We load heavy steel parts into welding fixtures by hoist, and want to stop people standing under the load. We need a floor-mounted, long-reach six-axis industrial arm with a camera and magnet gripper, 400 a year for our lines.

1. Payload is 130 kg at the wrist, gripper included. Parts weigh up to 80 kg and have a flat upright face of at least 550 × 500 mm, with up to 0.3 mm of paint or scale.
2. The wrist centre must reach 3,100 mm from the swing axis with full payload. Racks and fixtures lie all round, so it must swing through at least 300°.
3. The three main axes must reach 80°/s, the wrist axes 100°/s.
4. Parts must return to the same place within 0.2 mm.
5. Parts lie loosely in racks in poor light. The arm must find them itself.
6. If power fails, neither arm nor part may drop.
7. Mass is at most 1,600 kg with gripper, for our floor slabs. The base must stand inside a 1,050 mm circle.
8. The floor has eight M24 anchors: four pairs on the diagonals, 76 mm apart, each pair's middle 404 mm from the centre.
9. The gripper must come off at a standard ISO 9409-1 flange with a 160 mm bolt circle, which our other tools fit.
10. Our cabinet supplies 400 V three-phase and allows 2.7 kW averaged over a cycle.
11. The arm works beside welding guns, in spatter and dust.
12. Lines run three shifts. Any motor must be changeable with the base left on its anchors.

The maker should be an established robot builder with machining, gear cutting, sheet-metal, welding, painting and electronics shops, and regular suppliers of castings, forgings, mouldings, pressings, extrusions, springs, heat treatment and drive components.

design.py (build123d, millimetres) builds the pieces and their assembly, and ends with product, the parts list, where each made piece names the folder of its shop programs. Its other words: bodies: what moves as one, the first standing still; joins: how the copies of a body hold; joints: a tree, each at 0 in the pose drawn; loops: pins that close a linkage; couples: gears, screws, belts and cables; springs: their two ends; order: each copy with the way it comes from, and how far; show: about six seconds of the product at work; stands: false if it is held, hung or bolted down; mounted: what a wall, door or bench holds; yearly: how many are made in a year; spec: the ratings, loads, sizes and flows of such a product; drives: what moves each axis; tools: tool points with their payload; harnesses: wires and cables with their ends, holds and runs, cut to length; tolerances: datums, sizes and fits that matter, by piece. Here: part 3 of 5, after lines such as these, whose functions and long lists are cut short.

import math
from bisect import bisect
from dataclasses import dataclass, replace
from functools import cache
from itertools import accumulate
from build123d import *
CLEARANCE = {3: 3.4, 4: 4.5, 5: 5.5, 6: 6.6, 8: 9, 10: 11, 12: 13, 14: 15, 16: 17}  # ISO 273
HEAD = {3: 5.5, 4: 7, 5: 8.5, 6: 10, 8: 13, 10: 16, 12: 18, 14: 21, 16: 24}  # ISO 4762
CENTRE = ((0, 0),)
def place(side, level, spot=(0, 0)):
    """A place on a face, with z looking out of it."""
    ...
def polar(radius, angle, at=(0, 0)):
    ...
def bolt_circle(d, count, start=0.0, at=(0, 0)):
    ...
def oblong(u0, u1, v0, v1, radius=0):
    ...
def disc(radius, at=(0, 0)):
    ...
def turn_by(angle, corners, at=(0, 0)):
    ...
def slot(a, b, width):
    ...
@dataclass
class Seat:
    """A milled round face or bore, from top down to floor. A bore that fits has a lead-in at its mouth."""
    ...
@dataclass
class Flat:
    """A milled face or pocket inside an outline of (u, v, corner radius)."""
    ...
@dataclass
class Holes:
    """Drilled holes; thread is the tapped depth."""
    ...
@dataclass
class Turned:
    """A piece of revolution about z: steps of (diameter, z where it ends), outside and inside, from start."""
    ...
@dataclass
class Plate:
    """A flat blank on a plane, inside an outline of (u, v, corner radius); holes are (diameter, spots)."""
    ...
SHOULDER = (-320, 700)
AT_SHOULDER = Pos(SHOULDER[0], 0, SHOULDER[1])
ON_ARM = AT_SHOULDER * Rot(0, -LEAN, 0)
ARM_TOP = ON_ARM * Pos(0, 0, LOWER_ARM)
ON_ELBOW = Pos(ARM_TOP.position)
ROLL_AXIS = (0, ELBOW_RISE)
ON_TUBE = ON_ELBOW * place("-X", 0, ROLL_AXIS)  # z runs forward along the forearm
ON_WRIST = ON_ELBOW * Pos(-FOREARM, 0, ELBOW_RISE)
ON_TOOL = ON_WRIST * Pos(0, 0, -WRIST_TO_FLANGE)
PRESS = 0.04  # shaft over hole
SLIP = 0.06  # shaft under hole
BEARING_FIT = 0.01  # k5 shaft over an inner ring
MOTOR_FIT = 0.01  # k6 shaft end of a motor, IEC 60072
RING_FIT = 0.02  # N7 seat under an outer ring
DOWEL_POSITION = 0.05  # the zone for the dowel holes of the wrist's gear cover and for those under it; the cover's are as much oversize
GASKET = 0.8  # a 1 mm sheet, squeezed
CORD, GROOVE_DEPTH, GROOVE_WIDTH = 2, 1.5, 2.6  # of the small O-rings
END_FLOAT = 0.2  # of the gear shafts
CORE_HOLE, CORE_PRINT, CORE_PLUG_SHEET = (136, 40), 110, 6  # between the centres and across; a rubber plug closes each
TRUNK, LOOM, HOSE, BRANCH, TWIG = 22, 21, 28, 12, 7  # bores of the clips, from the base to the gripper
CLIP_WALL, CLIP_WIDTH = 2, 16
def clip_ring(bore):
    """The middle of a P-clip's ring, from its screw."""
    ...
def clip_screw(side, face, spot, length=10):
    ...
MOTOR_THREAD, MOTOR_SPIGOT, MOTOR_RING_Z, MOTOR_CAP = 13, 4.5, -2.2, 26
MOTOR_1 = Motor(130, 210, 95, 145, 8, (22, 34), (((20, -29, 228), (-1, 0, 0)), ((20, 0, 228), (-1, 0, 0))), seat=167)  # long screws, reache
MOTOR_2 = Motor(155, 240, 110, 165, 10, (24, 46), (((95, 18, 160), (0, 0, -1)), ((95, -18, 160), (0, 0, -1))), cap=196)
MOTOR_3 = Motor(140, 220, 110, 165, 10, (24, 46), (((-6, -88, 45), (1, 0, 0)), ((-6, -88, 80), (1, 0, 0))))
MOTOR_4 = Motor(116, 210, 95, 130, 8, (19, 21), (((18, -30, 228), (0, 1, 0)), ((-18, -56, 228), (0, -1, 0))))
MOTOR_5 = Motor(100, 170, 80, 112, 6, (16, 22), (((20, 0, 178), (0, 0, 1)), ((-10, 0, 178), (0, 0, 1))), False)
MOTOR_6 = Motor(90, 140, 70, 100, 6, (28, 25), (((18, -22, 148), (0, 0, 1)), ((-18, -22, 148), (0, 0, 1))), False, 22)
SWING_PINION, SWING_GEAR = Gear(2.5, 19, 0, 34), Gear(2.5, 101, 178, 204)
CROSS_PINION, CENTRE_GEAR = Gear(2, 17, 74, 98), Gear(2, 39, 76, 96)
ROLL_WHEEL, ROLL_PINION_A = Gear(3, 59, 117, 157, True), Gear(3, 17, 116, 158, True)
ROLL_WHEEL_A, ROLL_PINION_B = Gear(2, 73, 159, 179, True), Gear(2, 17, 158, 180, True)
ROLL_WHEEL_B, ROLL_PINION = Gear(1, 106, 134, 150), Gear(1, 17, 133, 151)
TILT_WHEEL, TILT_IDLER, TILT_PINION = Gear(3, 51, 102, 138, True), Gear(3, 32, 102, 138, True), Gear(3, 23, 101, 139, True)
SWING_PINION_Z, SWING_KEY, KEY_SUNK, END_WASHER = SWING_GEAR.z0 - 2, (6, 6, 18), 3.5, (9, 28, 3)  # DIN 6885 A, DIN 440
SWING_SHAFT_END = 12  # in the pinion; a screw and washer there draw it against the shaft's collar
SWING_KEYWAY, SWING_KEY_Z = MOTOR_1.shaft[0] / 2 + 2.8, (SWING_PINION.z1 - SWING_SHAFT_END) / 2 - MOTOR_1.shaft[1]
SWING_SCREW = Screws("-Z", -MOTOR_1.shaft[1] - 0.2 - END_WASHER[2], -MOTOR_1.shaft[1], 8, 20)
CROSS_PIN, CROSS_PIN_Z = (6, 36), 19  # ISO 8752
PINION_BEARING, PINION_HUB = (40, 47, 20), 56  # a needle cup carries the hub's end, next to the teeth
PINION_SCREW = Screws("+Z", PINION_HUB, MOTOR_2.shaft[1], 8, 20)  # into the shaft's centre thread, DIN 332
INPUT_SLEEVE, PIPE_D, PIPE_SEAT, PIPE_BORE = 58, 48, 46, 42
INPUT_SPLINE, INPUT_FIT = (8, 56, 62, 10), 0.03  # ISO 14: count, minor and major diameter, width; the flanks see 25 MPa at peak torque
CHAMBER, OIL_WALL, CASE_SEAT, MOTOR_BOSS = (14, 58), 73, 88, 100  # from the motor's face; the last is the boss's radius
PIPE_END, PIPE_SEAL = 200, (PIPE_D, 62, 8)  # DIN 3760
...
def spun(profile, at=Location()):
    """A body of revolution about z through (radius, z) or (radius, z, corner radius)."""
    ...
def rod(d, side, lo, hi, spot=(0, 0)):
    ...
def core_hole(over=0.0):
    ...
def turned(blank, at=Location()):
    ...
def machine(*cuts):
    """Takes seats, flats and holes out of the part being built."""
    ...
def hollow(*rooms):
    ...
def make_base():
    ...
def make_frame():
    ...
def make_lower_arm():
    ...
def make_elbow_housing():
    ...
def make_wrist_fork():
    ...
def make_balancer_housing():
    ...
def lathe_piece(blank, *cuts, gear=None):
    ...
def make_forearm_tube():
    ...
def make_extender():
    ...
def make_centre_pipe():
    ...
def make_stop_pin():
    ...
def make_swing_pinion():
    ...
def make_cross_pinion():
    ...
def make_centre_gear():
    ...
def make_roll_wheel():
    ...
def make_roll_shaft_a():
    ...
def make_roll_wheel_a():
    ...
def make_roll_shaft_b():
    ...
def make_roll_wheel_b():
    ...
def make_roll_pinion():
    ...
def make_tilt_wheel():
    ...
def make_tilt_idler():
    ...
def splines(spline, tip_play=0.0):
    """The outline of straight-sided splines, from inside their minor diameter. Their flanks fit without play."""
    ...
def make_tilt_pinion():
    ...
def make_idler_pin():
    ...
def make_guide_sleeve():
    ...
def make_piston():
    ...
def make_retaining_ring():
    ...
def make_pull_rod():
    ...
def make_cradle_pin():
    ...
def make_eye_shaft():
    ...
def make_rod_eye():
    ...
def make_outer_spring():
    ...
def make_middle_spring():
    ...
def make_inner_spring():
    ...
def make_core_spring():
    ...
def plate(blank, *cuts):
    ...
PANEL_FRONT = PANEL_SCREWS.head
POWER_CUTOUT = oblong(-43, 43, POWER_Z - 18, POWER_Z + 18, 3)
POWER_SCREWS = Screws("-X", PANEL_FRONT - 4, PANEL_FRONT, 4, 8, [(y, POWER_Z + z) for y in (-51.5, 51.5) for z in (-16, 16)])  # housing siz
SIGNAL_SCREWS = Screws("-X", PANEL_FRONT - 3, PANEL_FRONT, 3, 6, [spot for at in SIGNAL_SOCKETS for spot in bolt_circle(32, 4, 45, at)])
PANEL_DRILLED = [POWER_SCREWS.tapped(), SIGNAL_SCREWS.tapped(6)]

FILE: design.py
PANEL_BLANK = Plate(PANEL, PANEL_SHEET, [(CLEARANCE[6], PANEL_SCREWS.spots), (20, SIGNAL_SOCKETS)], [POWER_CUTOUT], "+X", PANEL_FRONT)


def make_connector_plate():
    return plate(PANEL_BLANK, *PANEL_DRILLED)


PANEL_GASKET = Plate(PANEL, 1, [(CLEARANCE[6], PANEL_SCREWS.spots)], [PANEL_WINDOW], "+X", PANEL_FACE - GASKET)


def make_connector_gasket():
    return plate(PANEL_GASKET)


BUTTON_HOLES = [(BOARD_SPOTS[BRAKE_BOARD][0] + u, BOARD_SPOTS[BRAKE_BOARD][1] - v) for u, v in BUTTONS]
FRAME_COVER_DRILLED = [COVER_SPACERS.tapped(6), BATTERY_SCREWS.tapped(6)]
FRAME_COVER_BLANK = Plate(FRAME_COVER, COVER_SHEET, [(CLEARANCE[6], FRAME_COVER_SCREWS.spots), (12, BUTTON_HOLES)], axis="-Y", level=COVER_FACE)


def make_frame_cover():
    return plate(FRAME_COVER_BLANK, *FRAME_COVER_DRILLED)


# The gasket backs the whole cover, so the brake buttons are pressed through it, at the bottom of their holes.
COVER_GASKET = Plate(FRAME_COVER, 1, [(CLEARANCE[6], FRAME_COVER_SCREWS.spots), (8, COVER_SPACERS.spots)], [turn_by(0, oblong(-41, 41, -14, 14, 4), BATTERY_SPOT)], "-Y", COVER_FACE + 1)


def make_cover_gasket():
    return plate(COVER_GASKET)


CORE_PLUG = Plate(core_hole(0.6), CORE_PLUG_SHEET, level=-CORE_PLUG_SHEET - 2)


def make_core_plug():
    return plate(CORE_PLUG)


HUB_SLOT = slot((0, 0), (120, 0), HOSE_SLOT)
HUB_CLIP = clip_screw("+Z", HUB_COVER_SHEET, HUB_CLIP_SPOT, 8)


def cover_blank(corners, spots, way):
    """A hub's cover as seen from outside, with its slot along x."""
    corners, spots = (turn_by(way, [(x, -z, *rest) for x, z, *rest in on_arm]) for on_arm in (corners, spots))
    return Plate(corners, HUB_COVER_SHEET, [(CLEARANCE[6], spots)], [HUB_SLOT])


SHOULDER_COVER_BLANK, HUB_COVER_BLANK = map(cover_blank, (SHOULDER_COVER, ELBOW_COVER), HUB_COVER_SPOTS, [way for *_, way in ARM_HUBS])


def make_hub_cover():
    return plate(HUB_COVER_BLANK, HUB_CLIP.tapped())


def make_shoulder_cover():
    return plate(SHOULDER_COVER_BLANK, HUB_CLIP.tapped())


GEAR_COVER_FACE = CASE_REAR + GEAR_COVER_PLATE
GEAR_COVER_OIL = Holes("+X", GEAR_COVER_FACE, 28, 16, [(-200, 272), (-70, 76)], 24)
GEAR_COVER_CUTS += [Seat("+X", GEAR_COVER_FACE, GEAR_COVER_SCREWS.head, 14.5, GEAR_COVER_SCREWS.spots)]
GEAR_COVER_DRILLED = [GEAR_COVER_SCREWS.clear(behind=True), GEAR_COVER_OIL]
GEAR_COVER_BLANK = Plate(GEAR_COVER, GEAR_COVER_PLATE + 1, [(REAR_SEAL[0] + 6, [ROLL_AXIS])], axis="+X", level=CASE_REAR - 1)


def make_gear_cover():
    return plate(GEAR_COVER_BLANK, *GEAR_COVER_CUTS, *GEAR_COVER_DRILLED)


END_COVER_BLANK = Plate(disc(CAN_RIM + 4), END_COVER_SCREWS.joint - END_COVER_SCREWS.head, [(10, END_COVER_SCREWS.spots)])
JACK_THREAD = Holes("-Z", 0, 16, 10, thread=13)  # plugged; a screw in it takes the springs' load while the eye shaft goes in or out


def make_end_cover():
    return plate(END_COVER_BLANK, JACK_THREAD)


GUARD_BLANK = Plate(GUARD, 4, [(CLEARANCE[6], GUARD_SCREWS.spots)], axis="+X", level=GUARD_SCREWS.head)


def make_guard_plate():
    return plate(GUARD_BLANK)


STOP_BLOCK_BLANK = Plate(oblong(*STOP_BLOCK_ENDS, -ELBOW_STOP.lug / 2, ELBOW_STOP.lug / 2), STOP_BLOCK_THICK)
STOP_BLOCK_SEATS = Seat("+Z", STOP_BLOCK_THICK, STOP_BLOCK_HOLES.head, HEAD[12] + 2, STOP_BLOCK_HOLES.spots)


def make_stop_block():
    return plate(STOP_BLOCK_BLANK, STOP_BLOCK_SEATS, STOP_BLOCK_HOLES.clear())


FORK_COVER, FORK_OPENING = (slot((0, 0), GEARHEAD_SPOT, 2 * radius) for radius in (FORK_R + 1, FORK_POCKET))
FORK_OIL = Holes("+Z", FORK_COVER_PLATE, FORK_COVER_PLATE + 2, 8, [(250, 50), (250, -50)], 11)
FORK_PLATE_DOWELS = replace(FORK_DOWELS, side="-Z", top=0, d=FORK_DOWELS.d + DOWEL_POSITION)
FORK_PLATE_CUTS = [Seat("-Z", 0, IDLER_SEAT, IDLER_HEAD, [IDLER_SPOT], fit=True),
                   Seat("-Z", 0, TILT_PINION_BLANK.outside[-1][1] + END_FLOAT - FORK_FACE - GASKET, TILT_PINION_BEARING[1] - RING_FIT, [GEARHEAD_SPOT], fit=True),
                   Seat("-Z", TILT_PINION_BEARING[2], TILT_PINION_BEARING[2] + 1.5, TILT_PINION_BEARING[1] - 8, [GEARHEAD_SPOT]), FORK_PLATE_DOWELS]
FORK_PLATE_DRILLED = [Holes("+Z", FORK_COVER_PLATE, FORK_COVER_PLATE + 1, CLEARANCE[5], FORK_SPOTS), FORK_OIL]
FORK_COVER_DRILLED = [Holes("+Z", FORK_COVER_SHEET, FORK_COVER_SHEET + 1, CLEARANCE[5], FORK_SPOTS), WRIST_DRESS_SCREWS.tapped()]
FORK_PLATE_BLANK, FORK_COVER_BLANK = Plate(FORK_COVER, FORK_COVER_PLATE), Plate(FORK_COVER, FORK_COVER_SHEET)


def make_wrist_gear_cover():
    return plate(FORK_PLATE_BLANK, *FORK_PLATE_CUTS, *FORK_PLATE_DRILLED)


def make_wrist_cable_cover():
    return plate(FORK_COVER_BLANK, *FORK_COVER_DRILLED)


FORK_GASKET = Plate(FORK_COVER, 1, [(CLEARANCE[5], FORK_SPOTS), (FORK_DOWELS.d + 0.4, FORK_DOWELS.spots)], [FORK_OPENING])


def make_wrist_gasket():
    return plate(FORK_GASKET)


SHIM_BLANK = Plate(disc(TRUNNION_BLANK.outside[-1][0] / 2), SHIM, [(TILT_BEARING[0] + 0.4, CENTRE)], level=TILT_HUB_END)


def make_tilt_shim():
    return plate(SHIM_BLANK)


TIE_SIDE = [(x, TIE_NECK + z, radius) for x, z, radius in ((20, -32, 3), (20, -20, 3), (6, -20, 3), (6, -3, 1), (3, -3, 1), (3, 3, 1), (6, 3, 1), (6, 7, 1))]
TIE_BLANK = Plate(TIE_SIDE + [(-x, z, radius) for x, z, radius in TIE_SIDE[::-1]], 1.5, [(CLEARANCE[3], TIE_SCREWS.spots)], axis="-Y", level=TIE_SCREWS.head)


def make_tie_bracket():
    return plate(TIE_BLANK)


CAP_GASKET = Plate(disc(TILT_R - 6), 1, [(2 * TILT_BORE - 4, CENTRE), (CLEARANCE[5], CAP_SCREWS.spots)], level=TILT_TOP + GASKET - 1)


def make_cap_gasket():
    return plate(CAP_GASKET)


def make_motor_cap():
    foot = TILT_TOP + GASKET
    with BuildPart() as cap:
        add(spun([(0, foot), (TILT_R - 6, foot), (TILT_R - 6, CAP_SCREWS.head, 1), (61, CAP_SCREWS.head), (61, TILT_TOP + CAP_HEIGHT, 26), (0, TILT_TOP + CAP_HEIGHT)]))
        hollow(spun([(0, TILT_TOP - 1), (58, TILT_TOP - 1), (58, TILT_TOP + CAP_HEIGHT - 3, 23), (0, TILT_TOP + CAP_HEIGHT - 3)]))
        machine(CAP_SCREWS.clear())
    return cap.part


HOOD_AXIS, HOOD_MOUTH = (WRIST_PORT[1], WRIST_PORT_Z + 22), WRIST_PORT[0] + 46
HOOD_FOOT = turn_by(0, oblong(-26, 26, -35, 35, 10), WRIST_PORT)
HOOD_GASKET = Plate(HOOD_FOOT, 1, [(36, [WRIST_PORT]), (CLEARANCE[5], HOOD_SCREWS.spots)], level=WRIST_PORT_Z + GASKET - 1)


def make_hood_gasket():
    return plate(HOOD_GASKET)


def make_hose_hood():
    x = WRIST_PORT[0]
    with BuildPart() as hood:
        add(prism(HOOD_FOOT, "Z", WRIST_PORT_Z + GASKET, HOOD_SCREWS.head))
        add(spun([(0, GASKET), (21, GASKET), (21, 43, 19), (0, 43)], place("+Z", WRIST_PORT_Z, WRIST_PORT)))
        add(rod(HOSE + 6, "X", x, HOOD_MOUTH, HOOD_AXIS))
        hollow(spun([(0, -1), (18, -1), (18, 40, 16), (0, 40)], place("+Z", WRIST_PORT_Z, WRIST_PORT)), rod(HOSE, "X", x, HOOD_MOUTH + 1, HOOD_AXIS))
        machine(HOOD_SCREWS.clear())
    return hood.part


# ---------------------------------------------------------------- gripper


def tail(inset, start):
    """The gripper's chamfered rear end in plan, so far inside its outer face."""
    half, rear, corner, radius = TOOL_HALF - inset, TOOL_REAR - inset, TOOL_CORNER - inset * math.tan(math.pi / 8), TOOL_BEND + TOOL_SHEET - inset
    side = [(start, -half, 0), (corner, -half, radius), (rear, rear - corner - half, radius)]
    return side + [(x, -y, r) for x, y, r in reversed(side)]


def throat(inset, start=TOOL_FRONT):
    """The gap between the gripper's two arms in plan."""
    half, back, radius = TOOL_INNER + inset, TOOL_THROAT + inset, TOOL_BEND + inset
    return [(start, half, 0), (back, half, radius), (back, -half, radius), (start, -half, 0)]


DECK, LAMP_PLATE = tail(TOOL_SHEET, TOOL_FRONT) + throat(0), tail(TOOL_SHEET + 0.5, TOOL_FRONT + 0.5) + throat(TOOL_SHEET + 0.5, TOOL_FRONT + 0.5)
DECK_HOLES = [(CLEARANCE[12], TOOL_SCREWS.spots), (CENTRING - 12, CENTRE)]
DECK_SEAT = Seat("+Z", 0, -CENTRING_DEPTH, CENTRING, fit=True)
DECK_CLIP = clip_screw("-Z", -DECK_PLATE, (-136, -45))
DECK_DRILLED = [PILLARS.tapped(15), DECK_SPACERS.tapped(), DECK_CLIP.tapped(15), replace(TOOL_DOWEL, side="+Z", top=0)]
LAMP_HOLES = [(CLEARANCE[6], PILLARS.spots), (16.5, LAMPS), (41, [CAMERA_SPOT]), (CLEARANCE[4], CAMERA_SCREWS.spots)]
YOKE = oblong(-BAR_WIDTH / 2, BAR_WIDTH / 2, -BAR_LENGTH / 2, BAR_LENGTH / 2)
LEAD_HOLE = Holes("-Z", -POST_PLATE, POST_PLATE + YOKE_WALL + 1, 7, [COIL_LEAD])
POST_DRILLED = [Holes("-Z", -POST_PLATE, POST_PLATE + 1, MOUNT_NECK, YOKE_SCREWS.spots + POLE_SCREWS.spots), replace(LEAD_HOLE, d=9)]
YOKE_CHANNEL = Flat("+Z", YOKE_DEPTH, YOKE_WALL, oblong(YOKE_LEG - BAR_WIDTH / 2, BAR_WIDTH / 2 - YOKE_LEG, -BAR_LENGTH / 2 - 12, BAR_LENGTH / 2 + 12, 11))
YOKE_DRILLED = [YOKE_SCREWS.tapped(YOKE_WALL + 3), replace(POLE_SCREWS, joint=YOKE_WALL).clear(), replace(LEAD_HOLE, top=0, depth=YOKE_WALL + 1),
                *[screws.tapped() for screws in BAR_CAP_SCREWS]]
BAR_END = oblong(-BAR_WIDTH / 2, BAR_WIDTH / 2, 0, YOKE_DEPTH - 1, 3)
BAR_END_HOLES = Holes("+Z", BAR_CAP, BAR_CAP + 1, CLEARANCE[4], BAR_CAP_SCREWS[0].spots)
DECK_BLANK = Plate(DECK, DECK_PLATE, DECK_HOLES, level=-DECK_PLATE)


def make_gripper_deck():
    return plate(DECK_BLANK, DECK_SEAT, *DECK_DRILLED)


SIDE_BLANK = Plate(TOOL_SIDE, TOOL_SHEET)


def make_gripper_side():
    return plate(SIDE_BLANK)


TAIL_SLOPE = 12  # from each bend to where the top edge starts to fall


def make_gripper_tail():
    length = (TOOL_REAR - TOOL_CORNER) * math.sqrt(2)
    with BuildPart() as wall:
        add(prism(tail(0, TOOL_SEAM) + tail(TOOL_SHEET, TOOL_SEAM)[::-1], "Z", TOOL_BOTTOM, TOOL_TOP))
        fall = prism([(TAIL_SLOPE, TOOL_TOP, 0), (length - TAIL_SLOPE, TOOL_TAIL, 0), (400, TOOL_TAIL, 0), (400, TOOL_TOP, 0)], "Y", -120, 120)
        hollow(*[Pos(TOOL_CORNER, s * TOOL_HALF) * Rot(0, 0, -45 * s) * fall for s in (-1, 1)])
    return wall.part


def make_gripper_throat():
    return plate(Plate(throat(0) + throat(TOOL_SHEET)[::-1], -DECK_PLATE - TOOL_BOTTOM, level=TOOL_BOTTOM))


POST_BLANK = Plate(oblong(-BAR_WIDTH / 2, BAR_WIDTH / 2, -BAR_LENGTH / 2 - BAR_CAP, BAR_LENGTH / 2 + BAR_CAP), POST_PLATE, level=-POST_PLATE)


def make_gripper_post():
    return plate(POST_BLANK, *POST_DRILLED)


LAMP_BLANK = Plate(LAMP_PLATE, LAMP_SHEET, LAMP_HOLES, level=TOOL_BOTTOM)


def make_lamp_plate():
    return plate(LAMP_BLANK)


def make_magnet_yoke():
    return plate(Plate(YOKE, YOKE_DEPTH), YOKE_CHANNEL, *YOKE_DRILLED)


POLE = oblong(-POLE_WIDTH / 2, POLE_WIDTH / 2, -POLE_LENGTH / 2, POLE_LENGTH / 2)


def make_magnet_pole():
    return plate(Plate(POLE, YOKE_DEPTH - POLE_SCREWS.joint, level=POLE_SCREWS.joint), POLE_SCREWS.tapped())


BAR_END_BLANK = Plate(BAR_END, BAR_CAP)


def make_bar_end():
    return plate(BAR_END_BLANK, BAR_END_HOLES)


def bare_board(size):
    return plate(Plate(oblong(-size[0] / 2, size[0] / 2, -size[1] / 2, size[1] / 2), BOARD, [(3.2, board_holes(size))]))


def make_measuring_board():
    return bare_board(MEASURING_BOARD)


def make_brake_board():
    return bare_board(BRAKE_BOARD)


def make_gripper_board():
    return bare_board(TOOL_BOARD)


# ---------------------------------------------------------------- bought units


def unit(*bodies, rooms=(), cuts=()):
    with BuildPart() as piece:
        for body in bodies:
            add(body)
        hollow(*rooms)
        machine(*cuts)
    return piece.part


@cache
def ring(bore, outside, width, z=0, edge=0):
    return lathe_piece(Turned(z, [(outside, z + width)], [(bore, z + width)], edge))


def hexagon(across_flats, lo, hi):
    return prism([(*spot, 0) for spot in bolt_circle(across_flats / math.cos(math.pi / 6), 6)], "Z", lo, hi)


@cache
def cap_screw(d, length):
    key = {3: 2.5, 4: 3, 5: 4, 6: 5, 8: 6, 10: 8, 12: 10, 14: 12, 16: 14}[d]
    return unit(turned(Turned(-length, [(d, 0), (HEAD[d], d)], edge=d / 25)), rooms=[hexagon(key, 0.45 * d, d)])


@cache
def button_screw(d, length):
    head = [(0, -length), (d / 2, -length), (d / 2, 0), (0.875 * d, 0), (0.875 * d, 0.12 * d), (0.55 * d, 0.55 * d, 0.35 * d), (0, 0.55 * d)]
    return unit(spun(head), rooms=[hexagon(0.62 * d, 0.15 * d, d)])


@cache
def screw_plug(d):
    return unit(rod(d, "Z", -d, 0), rooms=[hexagon(d / 2, -d / 2, 0)])


@cache
def dowel(d, length):
    return lathe_piece(Turned(0, [(d, length)], edge=1))


@cache
def spacer(d, length, stud):
    return unit(hexagon(HEAD[d], 0, length), rod(d, "Z", -stud, 0), rooms=[rod(d, "Z", length - 2.5 * d, length)])


@cache
def o_ring(bore, cord):
    return unit(Solid.make_torus((bore + cord) / 2, cord / 2))


@cache
def lip_seal(bore, outside, width):
    r, rim = bore / 2, outside / 2
    return unit(spun([(r + 2, 0), (rim, 0), (rim, width), (rim - 2, width), (rim - 2, 2), (r + 3.5, 2), (r + 2.5, 0.8 * width), (r, 0.8 * width), (r, 0.6 * width)]))


def cradle_bush():
    (bore, outside, length), (flange, thickness) = TRUNNION_BUSH, BUSH_FLANGE
    return lathe_piece(Turned(CAN_BOSS - length, [(outside + PRESS, CAN_BOSS), (flange, CAN_BOSS + thickness)], [(bore, CAN_BOSS + thickness)], 0.3))


def sealing_cap(d, width):
    return unit(rod(d, "Z", 0, width), rooms=[rod(d - 4, "Z", 0, width - 2)])


@cache
def inner_ring(bore, outside, width):
    return ring(bore, bore + 0.5 * (outside - bore), width, edge=0.4)


@cache
def outer_ring(bore, outside, width, less=0):
    return ring(bore + 0.5 * (outside - bore) + 0.1, outside, width - 2 * less, less, 0.4)


@cache
def p_clip(bore):
    x, _, z = clip_ring(bore)
    half = CLIP_WIDTH / 2
    return unit(prism(oblong(-7, x + 2, -half, half), "Z", 0, CLIP_WALL), rod(bore + 2 * CLIP_WALL - 0.2, "Y", -half, half, (x, z)),
                rooms=[rod(bore, "Y", -half, half, (x, z)), rod(CLEARANCE[6], "Z", 0, CLIP_WALL)])


def hose_swivel():
    (x, _, z), half, radius = clip_ring(HOSE), CLIP_WIDTH / 2, HOSE / 2 + 4
    return unit(prism(oblong(-7, x, -half, half), "Z", 0, CLIP_WALL),
                prism([(x - radius, 0, 0), (x + radius, 0, 0), (x + radius, z + radius, radius), (x - radius, z + radius, radius)], "Y", -half, half),
                rooms=[rod(HOSE, "Y", -half, half, (x, z)), rod(CLEARANCE[6], "Z", 0, CLIP_WALL)])


@cache
def damper():
    half, top = DAMPER_WIDE / 2, DAMPER_HEIGHT + DAMPER_ANGLE
    return unit(prism(oblong(-half, half, 0, DAMPER_THICK, 2), "Z", 1, top), prism(oblong(-16, 16, DAMPER_THICK - 8, DAMPER_THICK + 17, 4), "Z", DAMPER_HEIGHT, top),
                cuts=[Holes("+Z", top, DAMPER_ANGLE + 1, CLEARANCE[5], DAMPER_HOLES)])


@cache
def elbow_damper():
    inner, outer, top = ELBOW_STOP.radius - ELBOW_DAMPER_WIDE / 2, ELBOW_STOP.radius + ELBOW_DAMPER_WIDE / 2, ELBOW_DAMPER_HEIGHT
    arc = Pos(*ELBOW_DAMPER_AXIS) * Solid.revolve(Plane.XZ * outline(oblong(inner, outer, 0, top, 2)), ELBOW_DAMPER_ARC, Axis.Z)
    return unit(arc, rooms=[prism(oblong(-40, 40, -40, 0), "Z", -1, top + 1)],
                cuts=[Holes("+Z", top, top, CLEARANCE[5], ELBOW_DAMPER_HOLES), Seat("+Z", top, top - ELBOW_DAMPER_SUNK, HEAD[5] + 0.5, ELBOW_DAMPER_HOLES),
                      Seat("-Z", 0, ELBOW_DAMPER_SUNK, HEAD[5] + 0.5, ELBOW_DAMPER_HOLES)])


@cache
def anchor():
    return unit(rod(24, "Z", 0, FOOT_PLATE), rod(42, "Z", FOOT_PLATE, FOOT_PLATE + 4), hexagon(36, FOOT_PLATE + 4, FOOT_PLATE + 20))


def rotor_steps(motor, play=0.0):
    """Shaft, front journal, magnet barrel, rear journal, brake disc and resolver."""
    journal, length, gap = motor.shaft[0] + 6 + play / 10, motor.length, play / 2
    return [(motor.shaft[0] + MOTOR_FIT + play, -2 - gap), (journal, 24 - gap), (0.5 * motor.side + play, length - 62 + gap), (journal, length - 44 - gap),
            (0.6 * motor.side + play, length - 38 + gap), (journal, length - 22 - gap), (journal + 10 + play, length - 8 + gap)]


CENTRE_THREAD = replace(PINION_SCREW.tapped(), side="-Z", top=-PINION_SCREW.joint)


def rotor(motor, *cuts):
    return lathe_piece(Turned(-motor.shaft[1], rotor_steps(motor), [(motor.bore, motor.length - 8)] if motor.bore else (), 0.3), *cuts)


def key_outline():
    width, _, length = SWING_KEY
    return oblong(-width / 2, width / 2, SWING_KEY_Z - length / 2, SWING_KEY_Z + length / 2, width / 2)


def swing_key():
    floor = MOTOR_1.shaft[0] / 2 - KEY_SUNK
    return unit(prism(key_outline(), "X", floor, floor + SWING_KEY[1]))


def swing_rotor():
    d, length = MOTOR_1.shaft
    collar = rod(d + 6, "Z", SWING_PINION.z1 - SWING_SHAFT_END - length, -MOTOR_SPIGOT - 1)
    return unit(rotor(MOTOR_1), collar, cuts=[Flat("+X", d, d / 2 - KEY_SUNK, key_outline()), SWING_SCREW.tapped()])


def spring_pin(d, length):
    return ring(0.6 * d, d, length, -length / 2, 0.3)


def stator(motor, *cuts):
    half, cut = motor.side / 2, motor.side - motor.circle / math.sqrt(2)
    octagon = [(*polar(math.hypot(half, half - cut), 90 * k + way * math.degrees(math.atan2(half - cut, half))), 3) for k in range(4) for way in (-1, 1)]
    screws, spigot = motor.screws("+Z", 0), (motor.spigot - SLIP) / 2
    groove = grooved(spigot, MOTOR_RING_Z, (motor.spigot - 2 * GROOVE_DEPTH, CORD)) * motor.sealed
    with BuildPart() as case:
        add(prism(oblong(-half, half, -half, half), "Z", 0, motor.seat) & rod(motor.circle + 2 * motor.screw + 2, "Z", 0, motor.seat))
        add([prism(octagon, "Z", motor.seat, motor.length), spun([(0, -MOTOR_SPIGOT), (spigot, -MOTOR_SPIGOT), *groove, (spigot, 0), (0, 0)])])
        if motor.cap:
            add(rod(motor.cap, "Z", motor.length - MOTOR_CAP, motor.length))
        chamfer(case.edges().group_by(Axis.Z)[-1], 2)
        machine(Seat("+Z", motor.length, motor.seat, HEAD[motor.screw] + 3, screws.spots), screws.clear(), *cuts)
        for (mouth, way), d in zip(motor.sockets, (24, 18)):
            mouth, way = Vector(mouth), Vector(way)
            if motor.sealed:
                inward = Vector(0, 0, -1) if mouth.Z > motor.length else -Vector(*(v if abs(v) > half else 0 for v in (mouth.X, mouth.Y))).normalized()
                add(Solid.make_cylinder(d / 2, 22, Plane(mouth, z_dir=-way)))
                add(Plane(mouth - way * 26, x_dir=way, z_dir=inward) * prism(oblong(-13, 13, -13, 13, 4), "Z", -13, 22))
            else:
                add(Pos(mouth) * prism(oblong(-d / 3, d / 3, -d / 4, d / 4), "Z", -10, 0))
        hollow(turned(Turned(-5, rotor_steps(motor, 1), edge=0)), *[rod(motor.bore, "Z", 0, motor.length) for _ in range(motor.bore > 0)])
    return case.part


def grooved(radius, middle, seal):
    """The corners of an O-ring's groove in a spigot, rising."""
    half = 0.65 * seal[1]
    return [(radius, middle - half), (seal[0] / 2, middle - half), (seal[0] / 2, middle + half), (radius, middle + half)]


SWING_RING_Z, CROSS_RING_Z, TURN_RING_Z = BASE_DECK - 10, CASE_SEAT - 6.5, TILT_FACE + 8


def swing_case():
    spigot, top = (SWING_SPIGOT - SLIP) / 2, SWING_CASE_SCREWS.head
    return unit(spun([(150, SWING_UNDERSIDE), (spigot - 2, SWING_UNDERSIDE), (spigot, SWING_RING_Z - 8), *grooved(spigot, SWING_RING_Z, SWING_O_RING), (spigot, BASE_DECK),
                      (SWING_FLANGE / 2, BASE_DECK), (SWING_FLANGE / 2, top), (178, top), (178, 100), (150, 100)]), cuts=[SWING_CASE_SCREWS.clear(), BASE_CLIP.tapped()])


def swing_output():
    pilot, low, high = (SWING_PILOT - SLIP) / 2, SWING_GEAR.z0 - 4, SWING_GEAR.z1 + 2
    return unit(spun([(28, 94, 4), (90, 90), (149.5, SWING_UNDERSIDE + 2), (149.5, 100.05), (177.95, 100.05), (177.95, NECK_Z), (NECK_R, NECK_Z), (NECK_R, SWING_FACE, 2),
                      (pilot, SWING_FACE), (pilot, SWING_FACE + 8, 1), (28, SWING_FACE + 8, 3)]),
                rooms=[spun([(32, 102), (45, 102), (45, low), (SWING_GEAR.tip / 2 + 3, low), (SWING_GEAR.tip / 2 + 3, high), (32, high)]),
                       rod(SWING_PINION.tip + 6, "Z", low, SWING_FACE, MOTOR_1_SPOT), rod(MOTOR_1.spigot, "Z", SWING_FACE - 5, SWING_FACE, MOTOR_1_SPOT)],
                cuts=[FRAME_SCREWS.tapped(), MOTOR_1_SCREWS.tapped(), replace(FRAME_DOWEL, side="+Z", depth=12, d=10)],
                *[rod(20, "Z", SWING_FACE - 26, SWING_FACE, spot) for spot in MOTOR_1_SCREWS.spots])


def swing_input():
    return lathe_piece(Turned(102.05, [(89.9, SWING_GEAR.z0), (SWING_GEAR.tip, SWING_GEAR.z1)], [(66, SWING_GEAR.z1)]), gear=SWING_GEAR)

def cross_case(drive):
    f, spigot, bore, end = drive.face, (drive.spigot_d - SLIP) / 2, drive.output_d / 2 + 0.02, drive.output_face - 12
    return unit(spun([(spigot - 14, f + 75.5), (spigot, f + 75.5, 1), *grooved(spigot, f + CROSS_RING_Z, drive.o_ring), (spigot, f + CASE_SEAT), (drive.flange_d / 2, f + CASE_SEAT),
                      (drive.flange_d / 2, drive.flange_end), (drive.barrel_d / 2, drive.flange_end), (drive.barrel_d / 2, end), (bore, end), (bore, f + 104), (100, f + 104),
                      (100, f + 100), (spigot - 14, f + 100)], place("+Y", 0)),
                cuts=[Seat("+Y", drive.flange_end, drive.case_screws().head, 20, drive.case_screws().spots), drive.case_screws().clear()])


def cross_output(drive):
    f, rim, sleeve, pipe = drive.face, (drive.output_d - SLIP) / 2, INPUT_SLEEVE / 2 + 0.05, PIPE_D / 2 + 1
    seat, shoulder = PIPE_SEAL[1] / 2, f + PIPE_END - PIPE_SEAL[2]
    return unit(spun([(sleeve, f + 104.05), (rim, f + 104.05), (rim, drive.output_face, 1), (seat, drive.output_face, 4), (seat, shoulder), (pipe, shoulder), (pipe, f + 190),
                      (sleeve + 6, f + 190), (sleeve + 6, f + 170), (sleeve, f + 170)], place("+Y", 0)),
                cuts=[drive.output_screws().tapped(), Holes("+Y", drive.output_face, 11, 10, [polar(DOWEL_RADIUS, 90)])])


def cross_input():
    steps = [(INPUT_SPLINE[1] + INPUT_FIT, CENTRE_GEAR.z1), (INPUT_SLEEVE + 8, CENTRE_GEAR.z1 + 4), (INPUT_SLEEVE, 170.05), (INPUT_SLEEVE + 12, 189.95)]
    return unit(turned(Turned(CENTRE_GEAR.z0, steps)), prism(splines(INPUT_SPLINE, 0.2), "Z", CENTRE_GEAR.z0 + 1, CENTRE_GEAR.z1), rooms=[rod(PIPE_D + 2, "Z", 0, PIPE_END)])


MOTOR_5_SCREWS, MOTOR_6_SCREWS = MOTOR_5.screws("+X", MOTOR_5_FACE), MOTOR_6.screws("+Z", MOTOR_6_FACE)
GEARHEAD_GROOVE = Seat("-Y", GEARHEAD_FACE, GEARHEAD_FACE + GROOVE_DEPTH, 107 + 2 * GROOVE_WIDTH, [GEARHEAD_SPOT], island=107)  # outside its screws


def gearhead_case():
    return unit(rod(GEARHEAD_D, "Y", GEARHEAD_FACE, 46, GEARHEAD_SPOT), rod(GEARHEAD_SNOUT - SLIP, "Y", 2 - PINION_RINGS[0], 0, GEARHEAD_SPOT),
                prism(oblong(-48, 48, -48, 48, 6), "X", GEARHEAD_SPOT[0] + 20, MOTOR_5_FACE),
                rooms=[rod(40.1, "Y", -FORK_WALL, 0, GEARHEAD_SPOT), rod(56, "Y", -20.05, 16, GEARHEAD_SPOT), rod(28.1, "X", GEARHEAD_SPOT[0], MOTOR_5_FACE),
                       rod(MOTOR_5.spigot, "X", MOTOR_5_FACE - 5, MOTOR_5_FACE)], cuts=[GEARHEAD_GROOVE, GEARHEAD_SCREWS.tapped(), MOTOR_5_SCREWS.tapped()])


def gearhead_output():
    return unit(turned(Turned(8, [(54, 20), (40, PINION_RINGS[0] - 1), (SPLINE[1] + BEARING_FIT, TILT_PINION.z1)])), prism(splines(SPLINE, 0.2), "Z", PINION_RINGS[0] - 1, TILT_PINION.z1 - 1))


def turn_case():
    spigot, front, bore = (TURN_SPIGOT - SLIP) / 2, DISC_BACK + 2, TURN_INPUT / 2 + 0.05
    return unit(spun([(55, TURN_FACE + 2), (DISC_HUB / 2 + 2, TURN_FACE + 2), (DISC_HUB / 2 + 2, front), (TURN_FLANGE_D / 2, front, 1), (TURN_FLANGE_D / 2, TILT_FACE),
                      (spigot, TILT_FACE), *grooved(spigot, TURN_RING_Z, TURN_O_RING), (spigot, TILT_FACE + 16),
                      (spigot - 2, MOTOR_6_FACE), (MOTOR_6.spigot / 2, MOTOR_6_FACE), (MOTOR_6.spigot / 2, MOTOR_6_FACE - 5), (bore, MOTOR_6_FACE - 5), (bore, MOTOR_6_FACE - 26),
                      (55, MOTOR_6_FACE - 26)]), cuts=[Seat("-Z", front, TURN_SCREWS.head, 14, TURN_SCREWS.spots), TURN_SCREWS.clear(), MOTOR_6_SCREWS.tapped()])


def turn_output():
    return lathe_piece(Turned(TURN_FACE, [(109.9, MOTOR_6_FACE - 26.05)], [(40, TURN_FACE + 5), (WIRE_TUBE[0] + 0.1, MOTOR_6_FACE - 26.05)]), DISC_SCREWS.tapped())


def power_socket():
    def block(half_width, half_height, lo, hi):
        return prism(oblong(-half_width, half_width, POWER_Z - half_height, POWER_Z + half_height, 4), "X", PANEL_FRONT + lo, PANEL_FRONT + hi)

    return unit(block(56.5, 22, -4, 0), block(46.5, 21, -20, 0), block(42, 17, 0, 14), rooms=[block(43, 18, -20, -8)], cuts=[POWER_SCREWS.clear()])


def signal_socket():
    return unit(prism(oblong(-15, 15, -15, 15, 3), "Z", 0, 3), rod(23, "Z", 0, 19), rod(19.6, "Z", -12, 0), rooms=[rod(19, "Z", 8, 19)],
                cuts=[Holes("+Z", 3, 4, CLEARANCE[3], bolt_circle(32, 4, 45))])


def battery():
    return unit(prism(oblong(-27, 27, -12, 12, 3), "Z", 0, 18), prism(oblong(-39, 39, -6, 6, 3), "Z", 0, 2), cuts=[Holes("+Z", 2, 3, CLEARANCE[3], [(-34, 0), (34, 0)])])


LAMP_STUD = 16


@cache
def lamp():
    return unit(spun([(0, -3), (30, -3), (38, -9, 2), (48, -9, 3), (48, 0), (8, 0), (8, LAMP_STUD), (0, LAMP_STUD)]))


@cache
def lamp_lens():
    return unit(spun([(0, -7), (22, -6.5, 10), (29, -3), (0, -3)]))


def camera():
    return unit(prism(oblong(-29, 29, -29, 29, 4), "Z", 0, 48), rod(40, "Z", -14, 0), rod(8, "X", -39, 0, (14, 30)), rod(12, "X", -39, 0, (-14, 30)),
                rooms=[rod(33, "Z", -14, -9)], cuts=[replace(CAMERA_SCREWS.tapped(), top=0)])


def magnet_coil():
    x, y = POLE_WIDTH / 2 + 0.2, POLE_LENGTH / 2 + 0.2
    build = BAR_WIDTH / 2 - YOKE_LEG - 0.2 - x
    return plate(Plate(oblong(-x - build, x + build, -y - build, y + build, build), YOKE_DEPTH - YOKE_WALL - 1, windows=[oblong(-x, x, -y, y)], level=YOKE_WALL))


@cache
def bar_mount():
    """Half a mount."""
    return lathe_piece(Turned(0, [(MOUNT_NECK, POST_PLATE / 2), (MOUNT_D, POST_PLATE / 2 + MOUNT_COLLAR)], [(YOKE_SCREWS.d + 0.2, POST_PLATE / 2 + MOUNT_COLLAR)], 0.3))


def magnet_tiles():
    return plate(Plate(POLE, TILE, [(CLEARANCE[5], POLE_SCREWS.spots)], level=YOKE_WALL))


def lock_nut():
    bore, outside, width = LOCK_NUT
    return unit(turned(Turned(0, [(outside - 12, 2), (outside, width)], [(bore, width)], 0)),
                rooms=[*[Rot(0, 0, 45 + 90 * k) * prism(oblong(outside / 2 - 3.5, outside, -4, 4), "Z", 0, width) for k in range(4)],
                       place("+Y", outside / 2, (0, NUT_PORT.spots[0][0] - NUT_FACE)) * hexagon(4, -4, 0)])


@cache
def lamp_nut():
    return unit(hexagon(24, 0, 8), rooms=[rod(16, "Z", 0, 8)])


# ---------------------------------------------------------------- where things sit


def meshed(gear, mate, bearing, mate_turn=0.0):
    """The turn at which a gear meshes with its mate, which sees it at that bearing."""
    return bearing + 180 + (180 + (bearing - mate_turn) * mate.teeth) / gear.teeth


def up(z, turn=0.0):
    return Pos(0, 0, z) * Rot(0, 0, turn)


WORLD, FLIP = Location(), Rot(180, 0, 0)
AT_MOTOR = {1: place("+Z", SWING_FACE, MOTOR_1_SPOT), 2: place("-Y", DRIVE_2.face, DRIVE_2.motor_spot(SHOULDER)), 3: ON_ELBOW * place("-Y", DRIVE_3.face, DRIVE_3.motor_spot()),
            4: ON_ELBOW * place("-X", MOTOR_4_FACE, MOTOR_4_SPOT), 5: ON_WRIST * place("+X", MOTOR_5_FACE), 6: ON_WRIST * place("+Z", MOTOR_6_FACE)}
MOTORS = dict(enumerate((MOTOR_1, MOTOR_2, MOTOR_3, MOTOR_4, MOTOR_5, MOTOR_6), 1))
CROSS = ((AT_SHOULDER, DRIVE_2), (ON_ELBOW, DRIVE_3))
AT_CROSS = [link * place("+Y", drive.face) for link, drive in CROSS]
AT_ROTOR_1 = AT_MOTOR[1] * up(0, meshed(SWING_PINION, SWING_GEAR, 180))
AT_CROSS_PINION = [link * place("+Y", drive.face, drive.motor_spot()) * up(0, meshed(CROSS_PINION, CENTRE_GEAR, -drive.motor_angle)) for link, drive in CROSS]
AT_HUB_COVER = [ON_ARM * place("+Y", ARM_OUTER, at) * up(0, -way) for at, _, _, way in ARM_HUBS]
AT_EYE = ON_ARM * place("+Y", 0, EYE_SPOT)
AT_TRUNNIONS = [ON_BALANCER * place(side, 0) for side in ("-Y", "+Y")]
TURN_A = meshed(ROLL_PINION_A, ROLL_WHEEL, 180)
TURN_B = meshed(ROLL_PINION_B, ROLL_WHEEL_A, TO_SHAFT_B, TURN_A)
AT_ROLL, AT_A, AT_B, AT_ROLL_PINION = (ON_ELBOW * place("+X", 0, spot) * up(0, turn) for spot, turn in (
    (ROLL_AXIS, 0), (SHAFT_A, TURN_A), (SHAFT_B, TURN_B), (MOTOR_4_SPOT, meshed(ROLL_PINION, ROLL_WHEEL_B, TO_MOTOR_4, TURN_B))))
AT_GEAR_SIDE, AT_CABLE_SIDE = AT_FORK = [ON_WRIST * place(side, 0) for side in ("-Y", "+Y")]
TURN_IDLER = meshed(TILT_IDLER, TILT_WHEEL, 0)
AT_IDLER = ON_WRIST * place("-Y", 0, IDLER_SPOT) * up(0, TURN_IDLER)
AT_GEARHEAD = ON_WRIST * place("-Y", 0, GEARHEAD_SPOT) * up(0, meshed(TILT_PINION, TILT_IDLER, 0, TURN_IDLER))
AT_LAMPS = [ON_TOOL * place("+Z", TOOL_BOTTOM, spot) for spot in LAMPS]
AT_CAMERA = ON_TOOL * place("+Z", TOOL_BOTTOM + LAMP_SHEET, CAMERA_SPOT)
AT_BATTERY, AT_GROMMET = place("+Y", COVER_FACE, BATTERY_SPOT), place("+X", FRAME_REAR - 15, HOSE_PORT)
AT_STRAP = ON_TUBE * up(STRAP_Z, STRAP_ANGLE)
STRAP_EYE = (EXTENDER_TUBE.outside[2][0] / 2 + 3 + HOSE / 2, 0)
AT_DOWELS = [place("+Z", SWING_FACE - 12, *FRAME_DOWEL.spots),
             *[ON_ARM * place("+Y", drive.output_face - 11, polar(DOWEL_RADIUS, 90, at)) for at, _, drive, _ in ARM_HUBS],
             *[ON_ELBOW * place("+X", CASE_REAR - 12, spot) for spot in GEAR_COVER_DOWELS.spots],
             *[ON_TUBE * place("+Z", z - 12, *COLLAR_DOWEL) for z in (TUBE_END, TUBE_END + EXTENDER)],
             *[AT_GEAR_SIDE * place("+Z", TILT_PAD - 12, spot) for spot in TILT_DOWELS.spots]]
AT_O_RINGS = {  # by bore
    92: [AT_MOTOR[k] * up(MOTOR_RING_Z) for k in (1, 4)],
    107: [*[AT_MOTOR[k] * up(MOTOR_RING_Z) for k in (2, 3)], AT_GEARHEAD * up(-GEARHEAD_FACE - GROOVE_DEPTH / 2)],
    30: [AT_GEAR_SIDE * up(TILT_WHEEL_BLANK.start - GROOVE_DEPTH / 2)],
}


def clip_place(screw, link, turn):
    return link * place(screw.side, screw.joint, *screw.spots) * up(0, turn)


AT_CLIPS = {TRUNK: [clip_place(BASE_CLIP, WORLD, -90)],
            LOOM: [clip_place(FRAME_CLIP, WORLD, 0), *[clip_place(HUB_CLIP, cover, -90) * up(CLIP_WALL) * FLIP for cover in AT_HUB_COVER]],
            HOSE: [clip_place(TUBE_CLIP, ON_TUBE, 180)],
            BRANCH: [clip_place(WRIST_CLIP, ON_WRIST, -90)], TWIG: [clip_place(DECK_CLIP, ON_TOOL, 0)]}
AT_SWIVEL = clip_place(ELBOW_CLIP, ON_ELBOW, 250)
CLIPS = {TRUNK: "Base clip", LOOM: "Loom clip", HOSE: "Hose clip", BRANCH: "Wrist clip", TWIG: "Gripper clip"}


def hose_strap():
    d = EXTENDER_TUBE.outside[2][0]
    return unit(rod(d + 6, "Z", -8, 8), rod(HOSE + 5, "Z", -8, 8, STRAP_EYE), rooms=[rod(d, "Z", -8, 8), rod(HOSE, "Z", -8, 8, STRAP_EYE)])


CAP, BUTTON = "Cap screw", "Button screw"
# Every screw and plug is set with a locking and sealing compound; the gear cover of axis 4 and both collars of the extender lie on flange sealant.
SCREWED = {  # joint: screws, the frame that they are given in, the body that they move with, their kind
    "panel": (PANEL_SCREWS, WORLD, "base", BUTTON),
    "power socket": (POWER_SCREWS, WORLD, "base", CAP),
    "signal sockets": (SIGNAL_SCREWS, WORLD, "base", CAP),
    "case 1": (SWING_CASE_SCREWS, WORLD, "base", CAP),
    "base clip": (BASE_CLIP, WORLD, "base", BUTTON),
    "earth": (EARTH_SCREW, WORLD, "base", CAP),
    "output 1": (FRAME_SCREWS, WORLD, "frame", CAP),
    "case 2": (DRIVE_2.case_screws(), AT_SHOULDER, "frame", CAP),
    "damper 2": (DAMPER_SCREWS, WORLD, "frame", BUTTON),
    **{f"cradle {k}": (CRADLE_SCREWS, at, "frame", BUTTON) for k, at in enumerate(AT_CRADLE, 1)},
    "frame clip": (FRAME_CLIP, WORLD, "frame", BUTTON),
    "frame cover": (FRAME_COVER_SCREWS, WORLD, "frame", BUTTON),
    "frame boards": (replace(COVER_SPACERS, head=COVER_FACE + SPACER + BOARD, length=6), WORLD, "frame", CAP),
    "battery": (BATTERY_SCREWS, WORLD, "frame", CAP),
    "output 2": (DRIVE_2.output_screws(), ON_ARM, "lower arm", CAP),
    "output 3": (DRIVE_3.output_screws(), ARM_TOP, "lower arm", CAP),
    "damper 3": (ELBOW_DAMPER_SCREWS, ON_ARM, "lower arm", CAP),
    "eye shaft": (EYE_SHAFT_SCREWS, AT_EYE, "lower arm", CAP),
    "pinion 1": (SWING_SCREW, AT_ROTOR_1, "rotor 1", CAP),
    **{f"pinion {k}": (PINION_SCREW, at, f"rotor {k}", CAP) for k, at in enumerate(AT_CROSS_PINION, 2)},
    "dress": (DRESS_SCREWS, ON_ARM, "lower arm", BUTTON),
    **{f"hub cover {k}": (screws, ON_ARM, "lower arm", BUTTON) for k, screws in enumerate(HUB_SCREWS, 1)},
    **{f"hub clip {k}": (HUB_CLIP, cover, "lower arm", BUTTON) for k, cover in enumerate(AT_HUB_COVER, 1)},
    "end cover": (END_COVER_SCREWS, ON_BALANCER, "balancer", CAP),
    "guide": (GUIDE_SCREWS, ON_BALANCER, "balancer", CAP),
    "case 3": (DRIVE_3.case_screws(), ON_ELBOW, "elbow housing", CAP),
    "stop block": (STOP_BLOCK_SCREWS, ON_ELBOW, "elbow housing", CAP),
    "gear cover": (GEAR_COVER_SCREWS, ON_ELBOW, "elbow housing", CAP),
    "guard": (GUARD_SCREWS, ON_ELBOW, "elbow housing", BUTTON),
    "elbow clip": (ELBOW_CLIP, ON_ELBOW, "elbow housing", BUTTON),
    "tube clip": (TUBE_CLIP, ON_TUBE, "forearm", BUTTON),
    "extender": (EXTENDER_SCREWS, ON_TUBE, "forearm", CAP),
    "wrist": (WRIST_SCREWS, ON_TUBE, "forearm", CAP),
    "gearhead": (GEARHEAD_SCREWS, ON_WRIST, "forearm", CAP),
    **{f"fork cover {k}": (screws, ON_WRIST, "forearm", BUTTON) for k, screws in enumerate(FORK_SCREWS, 1)},
    "wrist dress": (WRIST_DRESS_SCREWS, AT_CABLE_SIDE * up(FORK_FACE + GASKET), "forearm", BUTTON),
    "hood": (HOOD_SCREWS, ON_WRIST, "forearm", BUTTON),
    "wrist clip": (WRIST_CLIP, ON_WRIST, "forearm", BUTTON),
    "tilt wheel": (TILT_WHEEL_SCREWS, AT_GEAR_SIDE, "tilt housing", CAP),
    "trunnion": (TRUNNION_SCREWS, AT_CABLE_SIDE, "tilt housing", CAP),
    "case 6": (TURN_SCREWS, ON_WRIST, "tilt housing", CAP),
    "tie bracket": (TIE_SCREWS, AT_MOTOR[6], "tilt housing", CAP),
    "cap": (CAP_SCREWS, ON_WRIST, "tilt housing", BUTTON),
    **{f"motor {k}": (MOTORS[k].screws("+Z", 0), AT_MOTOR[k], body, CAP)
       for k, body in enumerate(("frame", "frame", "elbow housing", "elbow housing", "forearm", "tilt housing"), 1)},
    "disc": (DISC_SCREWS, ON_WRIST, "gripper", CAP),
    "tool": (TOOL_SCREWS, ON_TOOL, "gripper", CAP),
    "deck clip": (DECK_CLIP, ON_TOOL, "gripper", BUTTON),
    "tool board": (replace(DECK_SPACERS, head=-DECK_PLATE - SPACER - BOARD, length=6), ON_TOOL, "gripper", CAP),
    "lamp plate": (replace(PILLARS, head=TOOL_BOTTOM, length=16), ON_TOOL, "gripper", BUTTON),
    "camera": (CAMERA_SCREWS, ON_TOOL, "gripper", CAP),
    **{f"{name} {k}": (screws, bar, "gripper", CAP) for k, bar in enumerate(ON_BARS, 1)
       for name, screws in (("yoke", YOKE_SCREWS), ("pole", POLE_SCREWS), ("bar top", BAR_CAP_SCREWS[0]), ("bar foot", BAR_CAP_SCREWS[1]))},
}
PLUGGED = {"oil 2": (FRAME_OIL, WORLD, "frame"), "oil 3": (ELBOW_CLAMPING, ON_ELBOW, "elbow housing"), "case": (CASE_CLAMPING, ON_ELBOW, "elbow housing"),
           "oil 4": (GEAR_COVER_OIL, ON_ELBOW, "elbow housing"), "fork": (FORK_CLAMPING, ON_WRIST, "forearm"), "oil 5": (FORK_OIL, AT_GEAR_SIDE * up(FORK_FACE + GASKET), "forearm"),
           "neck": (NECK_CLAMPING, ON_WRIST, "forearm"), "nut port": (NUT_PORT, ON_ELBOW, "elbow housing"), "jack": (JACK_THREAD, ON_BALANCER * up(END_COVER_SCREWS.head), "balancer")}

SMALL_PARTS = {}  # piece: (joint, body, place) of each copy
for _joint, (_screws, _link, _body, _kind) in SCREWED.items():
    if _screws.washers:
        SMALL_PARTS.setdefault(f"Washer M{_screws.d}", []).extend((_joint, _body, at) for at in _screws.seats(_link))
    SMALL_PARTS.setdefault(f"{_kind} M{_screws.d}x{_screws.length}", []).extend((_joint, _body, at) for at in _screws.places(_link))
for _joint, (_holes, _link, _body) in PLUGGED.items():
    SMALL_PARTS.setdefault(f"Oil plug M{_holes.d}", []).extend((_joint, _body, _link * place(_holes.side, _holes.top, spot)) for spot in _holes.spots)


def places(piece):
    return [at for _, _, at in SMALL_PARTS[piece]]


if __name__ == "__main__":
    assembly = Compound(children=[
        WORLD * make_base(),  # Base-1
        *[Pos(*spot) * anchor() for spot in ANCHORS],  # Floor bolt
        WORLD * make_connector_gasket(),  # Connector gasket-1
        WORLD * make_connector_plate(),  # Connector plate-1
        WORLD * power_socket(),  # Power socket-1
        *[place("-X", PANEL_FRONT, spot) * signal_socket() for spot in SIGNAL_SOCKETS],  # Signal socket
        WORLD * swing_case(),  # Reducer 1 case-1
        WORLD * swing_output(),  # Reducer 1 output-1
        WORLD * swing_input(),  # Reducer 1 input-1
        up(SWING_RING_Z) * o_ring(*SWING_O_RING),  # O-ring axis 1-1
        AT_ROTOR_1 * up(SWING_PINION_Z - SWING_FACE) * make_swing_pinion(),  # Swing pinion-1
        AT_ROTOR_1 * swing_key(),  # Swing key-1
        AT_ROTOR_1 * up(SWING_SCREW.head) * ring(*END_WASHER),  # End washer-1
        place("+Z", STOP_PIN_FACE, STOP_PIN_SPOT) * make_stop_pin(),  # Stop pin-1
        place("+Z", STOP_PIN_FACE, STOP_PIN_SPOT) * ring(*STOP_SLEEVE),  # Stop sleeve-1
        WORLD * make_frame(),  # Frame-1
        WORLD * make_frame_cover(),  # Frame cover-1
        WORLD * make_cover_gasket(),  # Cover gasket-1
        *[at * make_core_plug() for at in (AT_FRAME_SLOT, *[ON_ARM * window for window in AT_ARM_WINDOWS])],  # Core plug
        ON_BOARD[MEASURING_BOARD] * make_measuring_board(),  # Measuring board-1
        ON_BOARD[BRAKE_BOARD] * make_brake_board(),  # Brake board-1
        AT_BATTERY * battery(),  # Battery-1
        *[at * spacer(3, SPACER, COVER_SPACERS.length) for at in COVER_SPACERS.seats() + DECK_SPACERS.seats(ON_TOOL)],  # Board spacer
        AT_GROMMET * ring(TRUNK, GROMMET, 16),  # Hose grommet-1
        place("+Z", FRAME_HOLLOW[1][1] + 2, MOTOR_2_PORT) * ring(*MOTOR_2_GROMMET),  # Motor grommet-1
        AT_SHOULDER * cross_case(DRIVE_2),  # Reducer 2 case-1
        ON_ARM * cross_output(DRIVE_2),  # Reducer 2 output-1
        AT_CROSS[0] * cross_input(),  # Reducer 2 input-1
        AT_CROSS[0] * up(CROSS_RING_Z) * o_ring(*DRIVE_2.o_ring),  # O-ring axis 2-1
        ON_ELBOW * cross_case(DRIVE_3),  # Reducer 3 case-1
        ARM_TOP * cross_output(DRIVE_3),  # Reducer 3 output-1
        AT_CROSS[1] * cross_input(),  # Reducer 3 input-1
        AT_CROSS[1] * up(CROSS_RING_Z) * o_ring(*DRIVE_3.o_ring),  # O-ring axis 3-1
        *[at * make_centre_pipe() for at in AT_CROSS],  # Centre pipe
        *[at * up(PIPE_END) * FLIP * lip_seal(*PIPE_SEAL) for at in AT_CROSS],  # Pipe seal
        *[at * make_centre_gear() for at in AT_CROSS],  # Centre gear
        *[at * make_cross_pinion() for at in AT_CROSS_PINION],  # Cross pinion
        *[at * place("+X", 0, (0, CROSS_PIN_Z)) * spring_pin(*CROSS_PIN) for at in AT_CROSS_PINION],  # Cross pin
        *[at * up(PINION_HUB) * FLIP * ring(PINION_BEARING[0] + SLIP, *PINION_BEARING[1:]) for at in AT_CROSS_PINION],  # Needle cup
        ON_ARM * make_lower_arm(),  # Lower arm-1
        AT_HUB_COVER[0] * make_shoulder_cover(),  # Shoulder cover-1
        AT_HUB_COVER[1] * make_hub_cover(),  # Hub cover-1
        *[at * damper() for at in SHOULDER_STOP.dampers(up(0, 180))],  # Damper

        *[at * elbow_damper() for at in ELBOW_STOP.dampers(up(ELBOW_DAMPER_HEIGHT) * FLIP, ON_ARM)],  # Elbow damper
        ON_BALANCER * make_balancer_housing(),  # Balancer housing-1
        ON_BALANCER * up(END_COVER_SCREWS.head) * make_end_cover(),  # End cover-1
        ON_BALANCER * make_retaining_ring(),  # Retaining ring-1
        ON_BALANCER * make_guide_sleeve(),  # Guide sleeve-1
        *[ON_BALANCER * up(z) * ring(ROD_D, BUSH_D + PRESS, BUSH_LENGTH) for z in (GUIDE_END, GUIDE_SCREWS.head - BUSH_LENGTH)],  # Rod bush
        ON_BALANCER * up(CAN_FLOOR - SPRING_FITTED) * make_outer_spring(),  # Outer spring-1
        ON_BALANCER * up(CAN_FLOOR - SPRING_FITTED) * make_middle_spring(),  # Middle spring-1
        ON_BALANCER * up(CAN_FLOOR - SPRING_FITTED) * make_inner_spring(),  # Inner spring-1
        ON_BALANCER * up(CAN_FLOOR - SPRING_FITTED) * make_core_spring(),  # Core spring-1
        ON_ROD * make_piston(),  # Piston-1
        ON_ROD * make_pull_rod(),  # Pull rod-1
        ON_ROD * place("+Y", 0, (0, EYE_Z)) * up(0, 180) * make_rod_eye(),  # Rod eye-1
        AT_EYE * make_eye_shaft(),  # Eye shaft-1
        AT_EYE * up(EYE_RING[0]) * inner_ring(*EYE_BEARING),  # Eye bearing inner-1
        AT_EYE * up(EYE_RING[0]) * outer_ring(*EYE_BEARING, EYE_RING_SET),  # Eye bearing outer-1
        AT_EYE * up(ARM_OUTER - EYE_CAP[1]) * sealing_cap(*EYE_CAP),  # Eye cap-1
        *[at * make_cradle_pin() for at in AT_CRADLE],  # Cradle pin
        *[at * cradle_bush() for at in AT_TRUNNIONS],  # Cradle bush
        ON_ELBOW * make_elbow_housing(),  # Elbow housing-1
        ON_ELBOW * make_gear_cover(),  # Gear cover-1
        ON_ELBOW * make_guard_plate(),  # Guard plate-1
        ON_ELBOW * place("+Y", STOP_BLOCK_Y) * up(0, -ELBOW_STOP_ANGLE) * make_stop_block(),  # Stop block-1
        AT_ROLL * make_roll_wheel(),  # Roll wheel-1
        AT_A * make_roll_shaft_a(),  # Roll shaft A-1
        AT_A * make_roll_wheel_a(),  # Roll wheel A-1
        AT_B * make_roll_shaft_b(),  # Roll shaft B-1
        AT_B * make_roll_wheel_b(),  # Roll wheel B-1
        AT_ROLL_PINION * make_roll_pinion(),  # Roll pinion-1
        AT_ROLL_PINION * place("+X", 0, *ROLL_PIN_HOLE.spots) * spring_pin(*ROLL_PIN),  # Roll pin-1
        AT_ROLL_PINION * up(CASE_REAR + 1) * ring(ROLL_CUP[0] + 0.03, *ROLL_CUP[1:]),  # Roll cup-1
        *[AT_A * up(z) * inner_ring(*BEARING_A) for z in (SHAFT_A_BLANK.start, CASE_REAR)],  # Bearing A inner
        *[AT_A * up(z) * outer_ring(*BEARING_A) for z in (SHAFT_A_BLANK.start, CASE_REAR)],  # Bearing A outer
        *[AT_B * up(z) * inner_ring(*BEARING_B) for z in (SHAFT_B_BLANK.start, CASE_REAR)],  # Bearing B inner
        *[AT_B * up(z) * outer_ring(*BEARING_B) for z in (SHAFT_B_BLANK.start, CASE_REAR)],  # Bearing B outer
        ON_TUBE * up(-FRONT_SHOULDER) * inner_ring(*FRONT_BEARING),  # Front bearing inner-1
        ON_TUBE * up(-FRONT_SHOULDER) * outer_ring(*FRONT_BEARING),  # Front bearing outer-1
        AT_ROLL * up(REAR_SHOULDER) * inner_ring(*REAR_BEARING),  # Rear bearing inner-1
        AT_ROLL * up(REAR_SHOULDER) * outer_ring(*REAR_BEARING),  # Rear bearing outer-1
        AT_ROLL * up(NOSE) * lip_seal(*FRONT_SEAL),  # Front seal-1
        AT_ROLL * up(CASE_REAR + REAR_SEAL[2]) * FLIP * lip_seal(*REAR_SEAL),  # Rear seal-1
        AT_ROLL * up(NUT_FACE) * lock_nut(),  # Lock nut-1
        ON_TUBE * make_forearm_tube(),  # Forearm tube-1
        ON_TUBE * up(TUBE.inside[2][1]) * FLIP * sealing_cap(*BULKHEAD),  # Bulkhead cap-1
        ON_TUBE * make_extender(),  # Extender-1
        AT_STRAP * hose_strap(),  # Hose strap-1
        ON_WRIST * make_wrist_fork(),  # Wrist fork-1
        ON_WRIST * make_hose_hood(),  # Hose hood-1
        ON_WRIST * make_hood_gasket(),  # Hood gasket-1
        *[at * up(FORK_FACE + GASKET - 1) * make_wrist_gasket() for at in AT_FORK],  # Wrist gasket
        AT_GEAR_SIDE * up(FORK_FACE + GASKET) * make_wrist_gear_cover(),  # Wrist gear cover-1
        AT_CABLE_SIDE * up(FORK_FACE + GASKET) * make_wrist_cable_cover(),  # Wrist cable cover-1
        ON_WRIST * gearhead_case(),  # Reducer 5 case-1
        AT_GEARHEAD * gearhead_output(),  # Reducer 5 output-1
        AT_MOTOR[5] * ring(MOTOR_5.shaft[0], 28, 28, -33),  # Reducer 5 input-1
        AT_GEARHEAD * make_tilt_pinion(),  # Tilt pinion-1
        *[AT_GEARHEAD * up(z) * inner_ring(*TILT_PINION_BEARING) for z in PINION_RINGS],  # Pinion bearing inner
        *[AT_GEARHEAD * up(z) * outer_ring(*TILT_PINION_BEARING) for z in PINION_RINGS],  # Pinion bearing outer
        AT_IDLER * make_tilt_idler(),  # Tilt idler-1
        AT_IDLER * make_idler_pin(),  # Idler pin-1
        AT_IDLER * up(TILT_PINION.z0) * inner_ring(*IDLER_BEARING),  # Idler bearing inner-1
        AT_IDLER * up(TILT_PINION.z0) * outer_ring(*IDLER_BEARING, 0.3),  # Idler bearing outer-1
        AT_GEAR_SIDE * make_tilt_wheel(),  # Tilt wheel-1
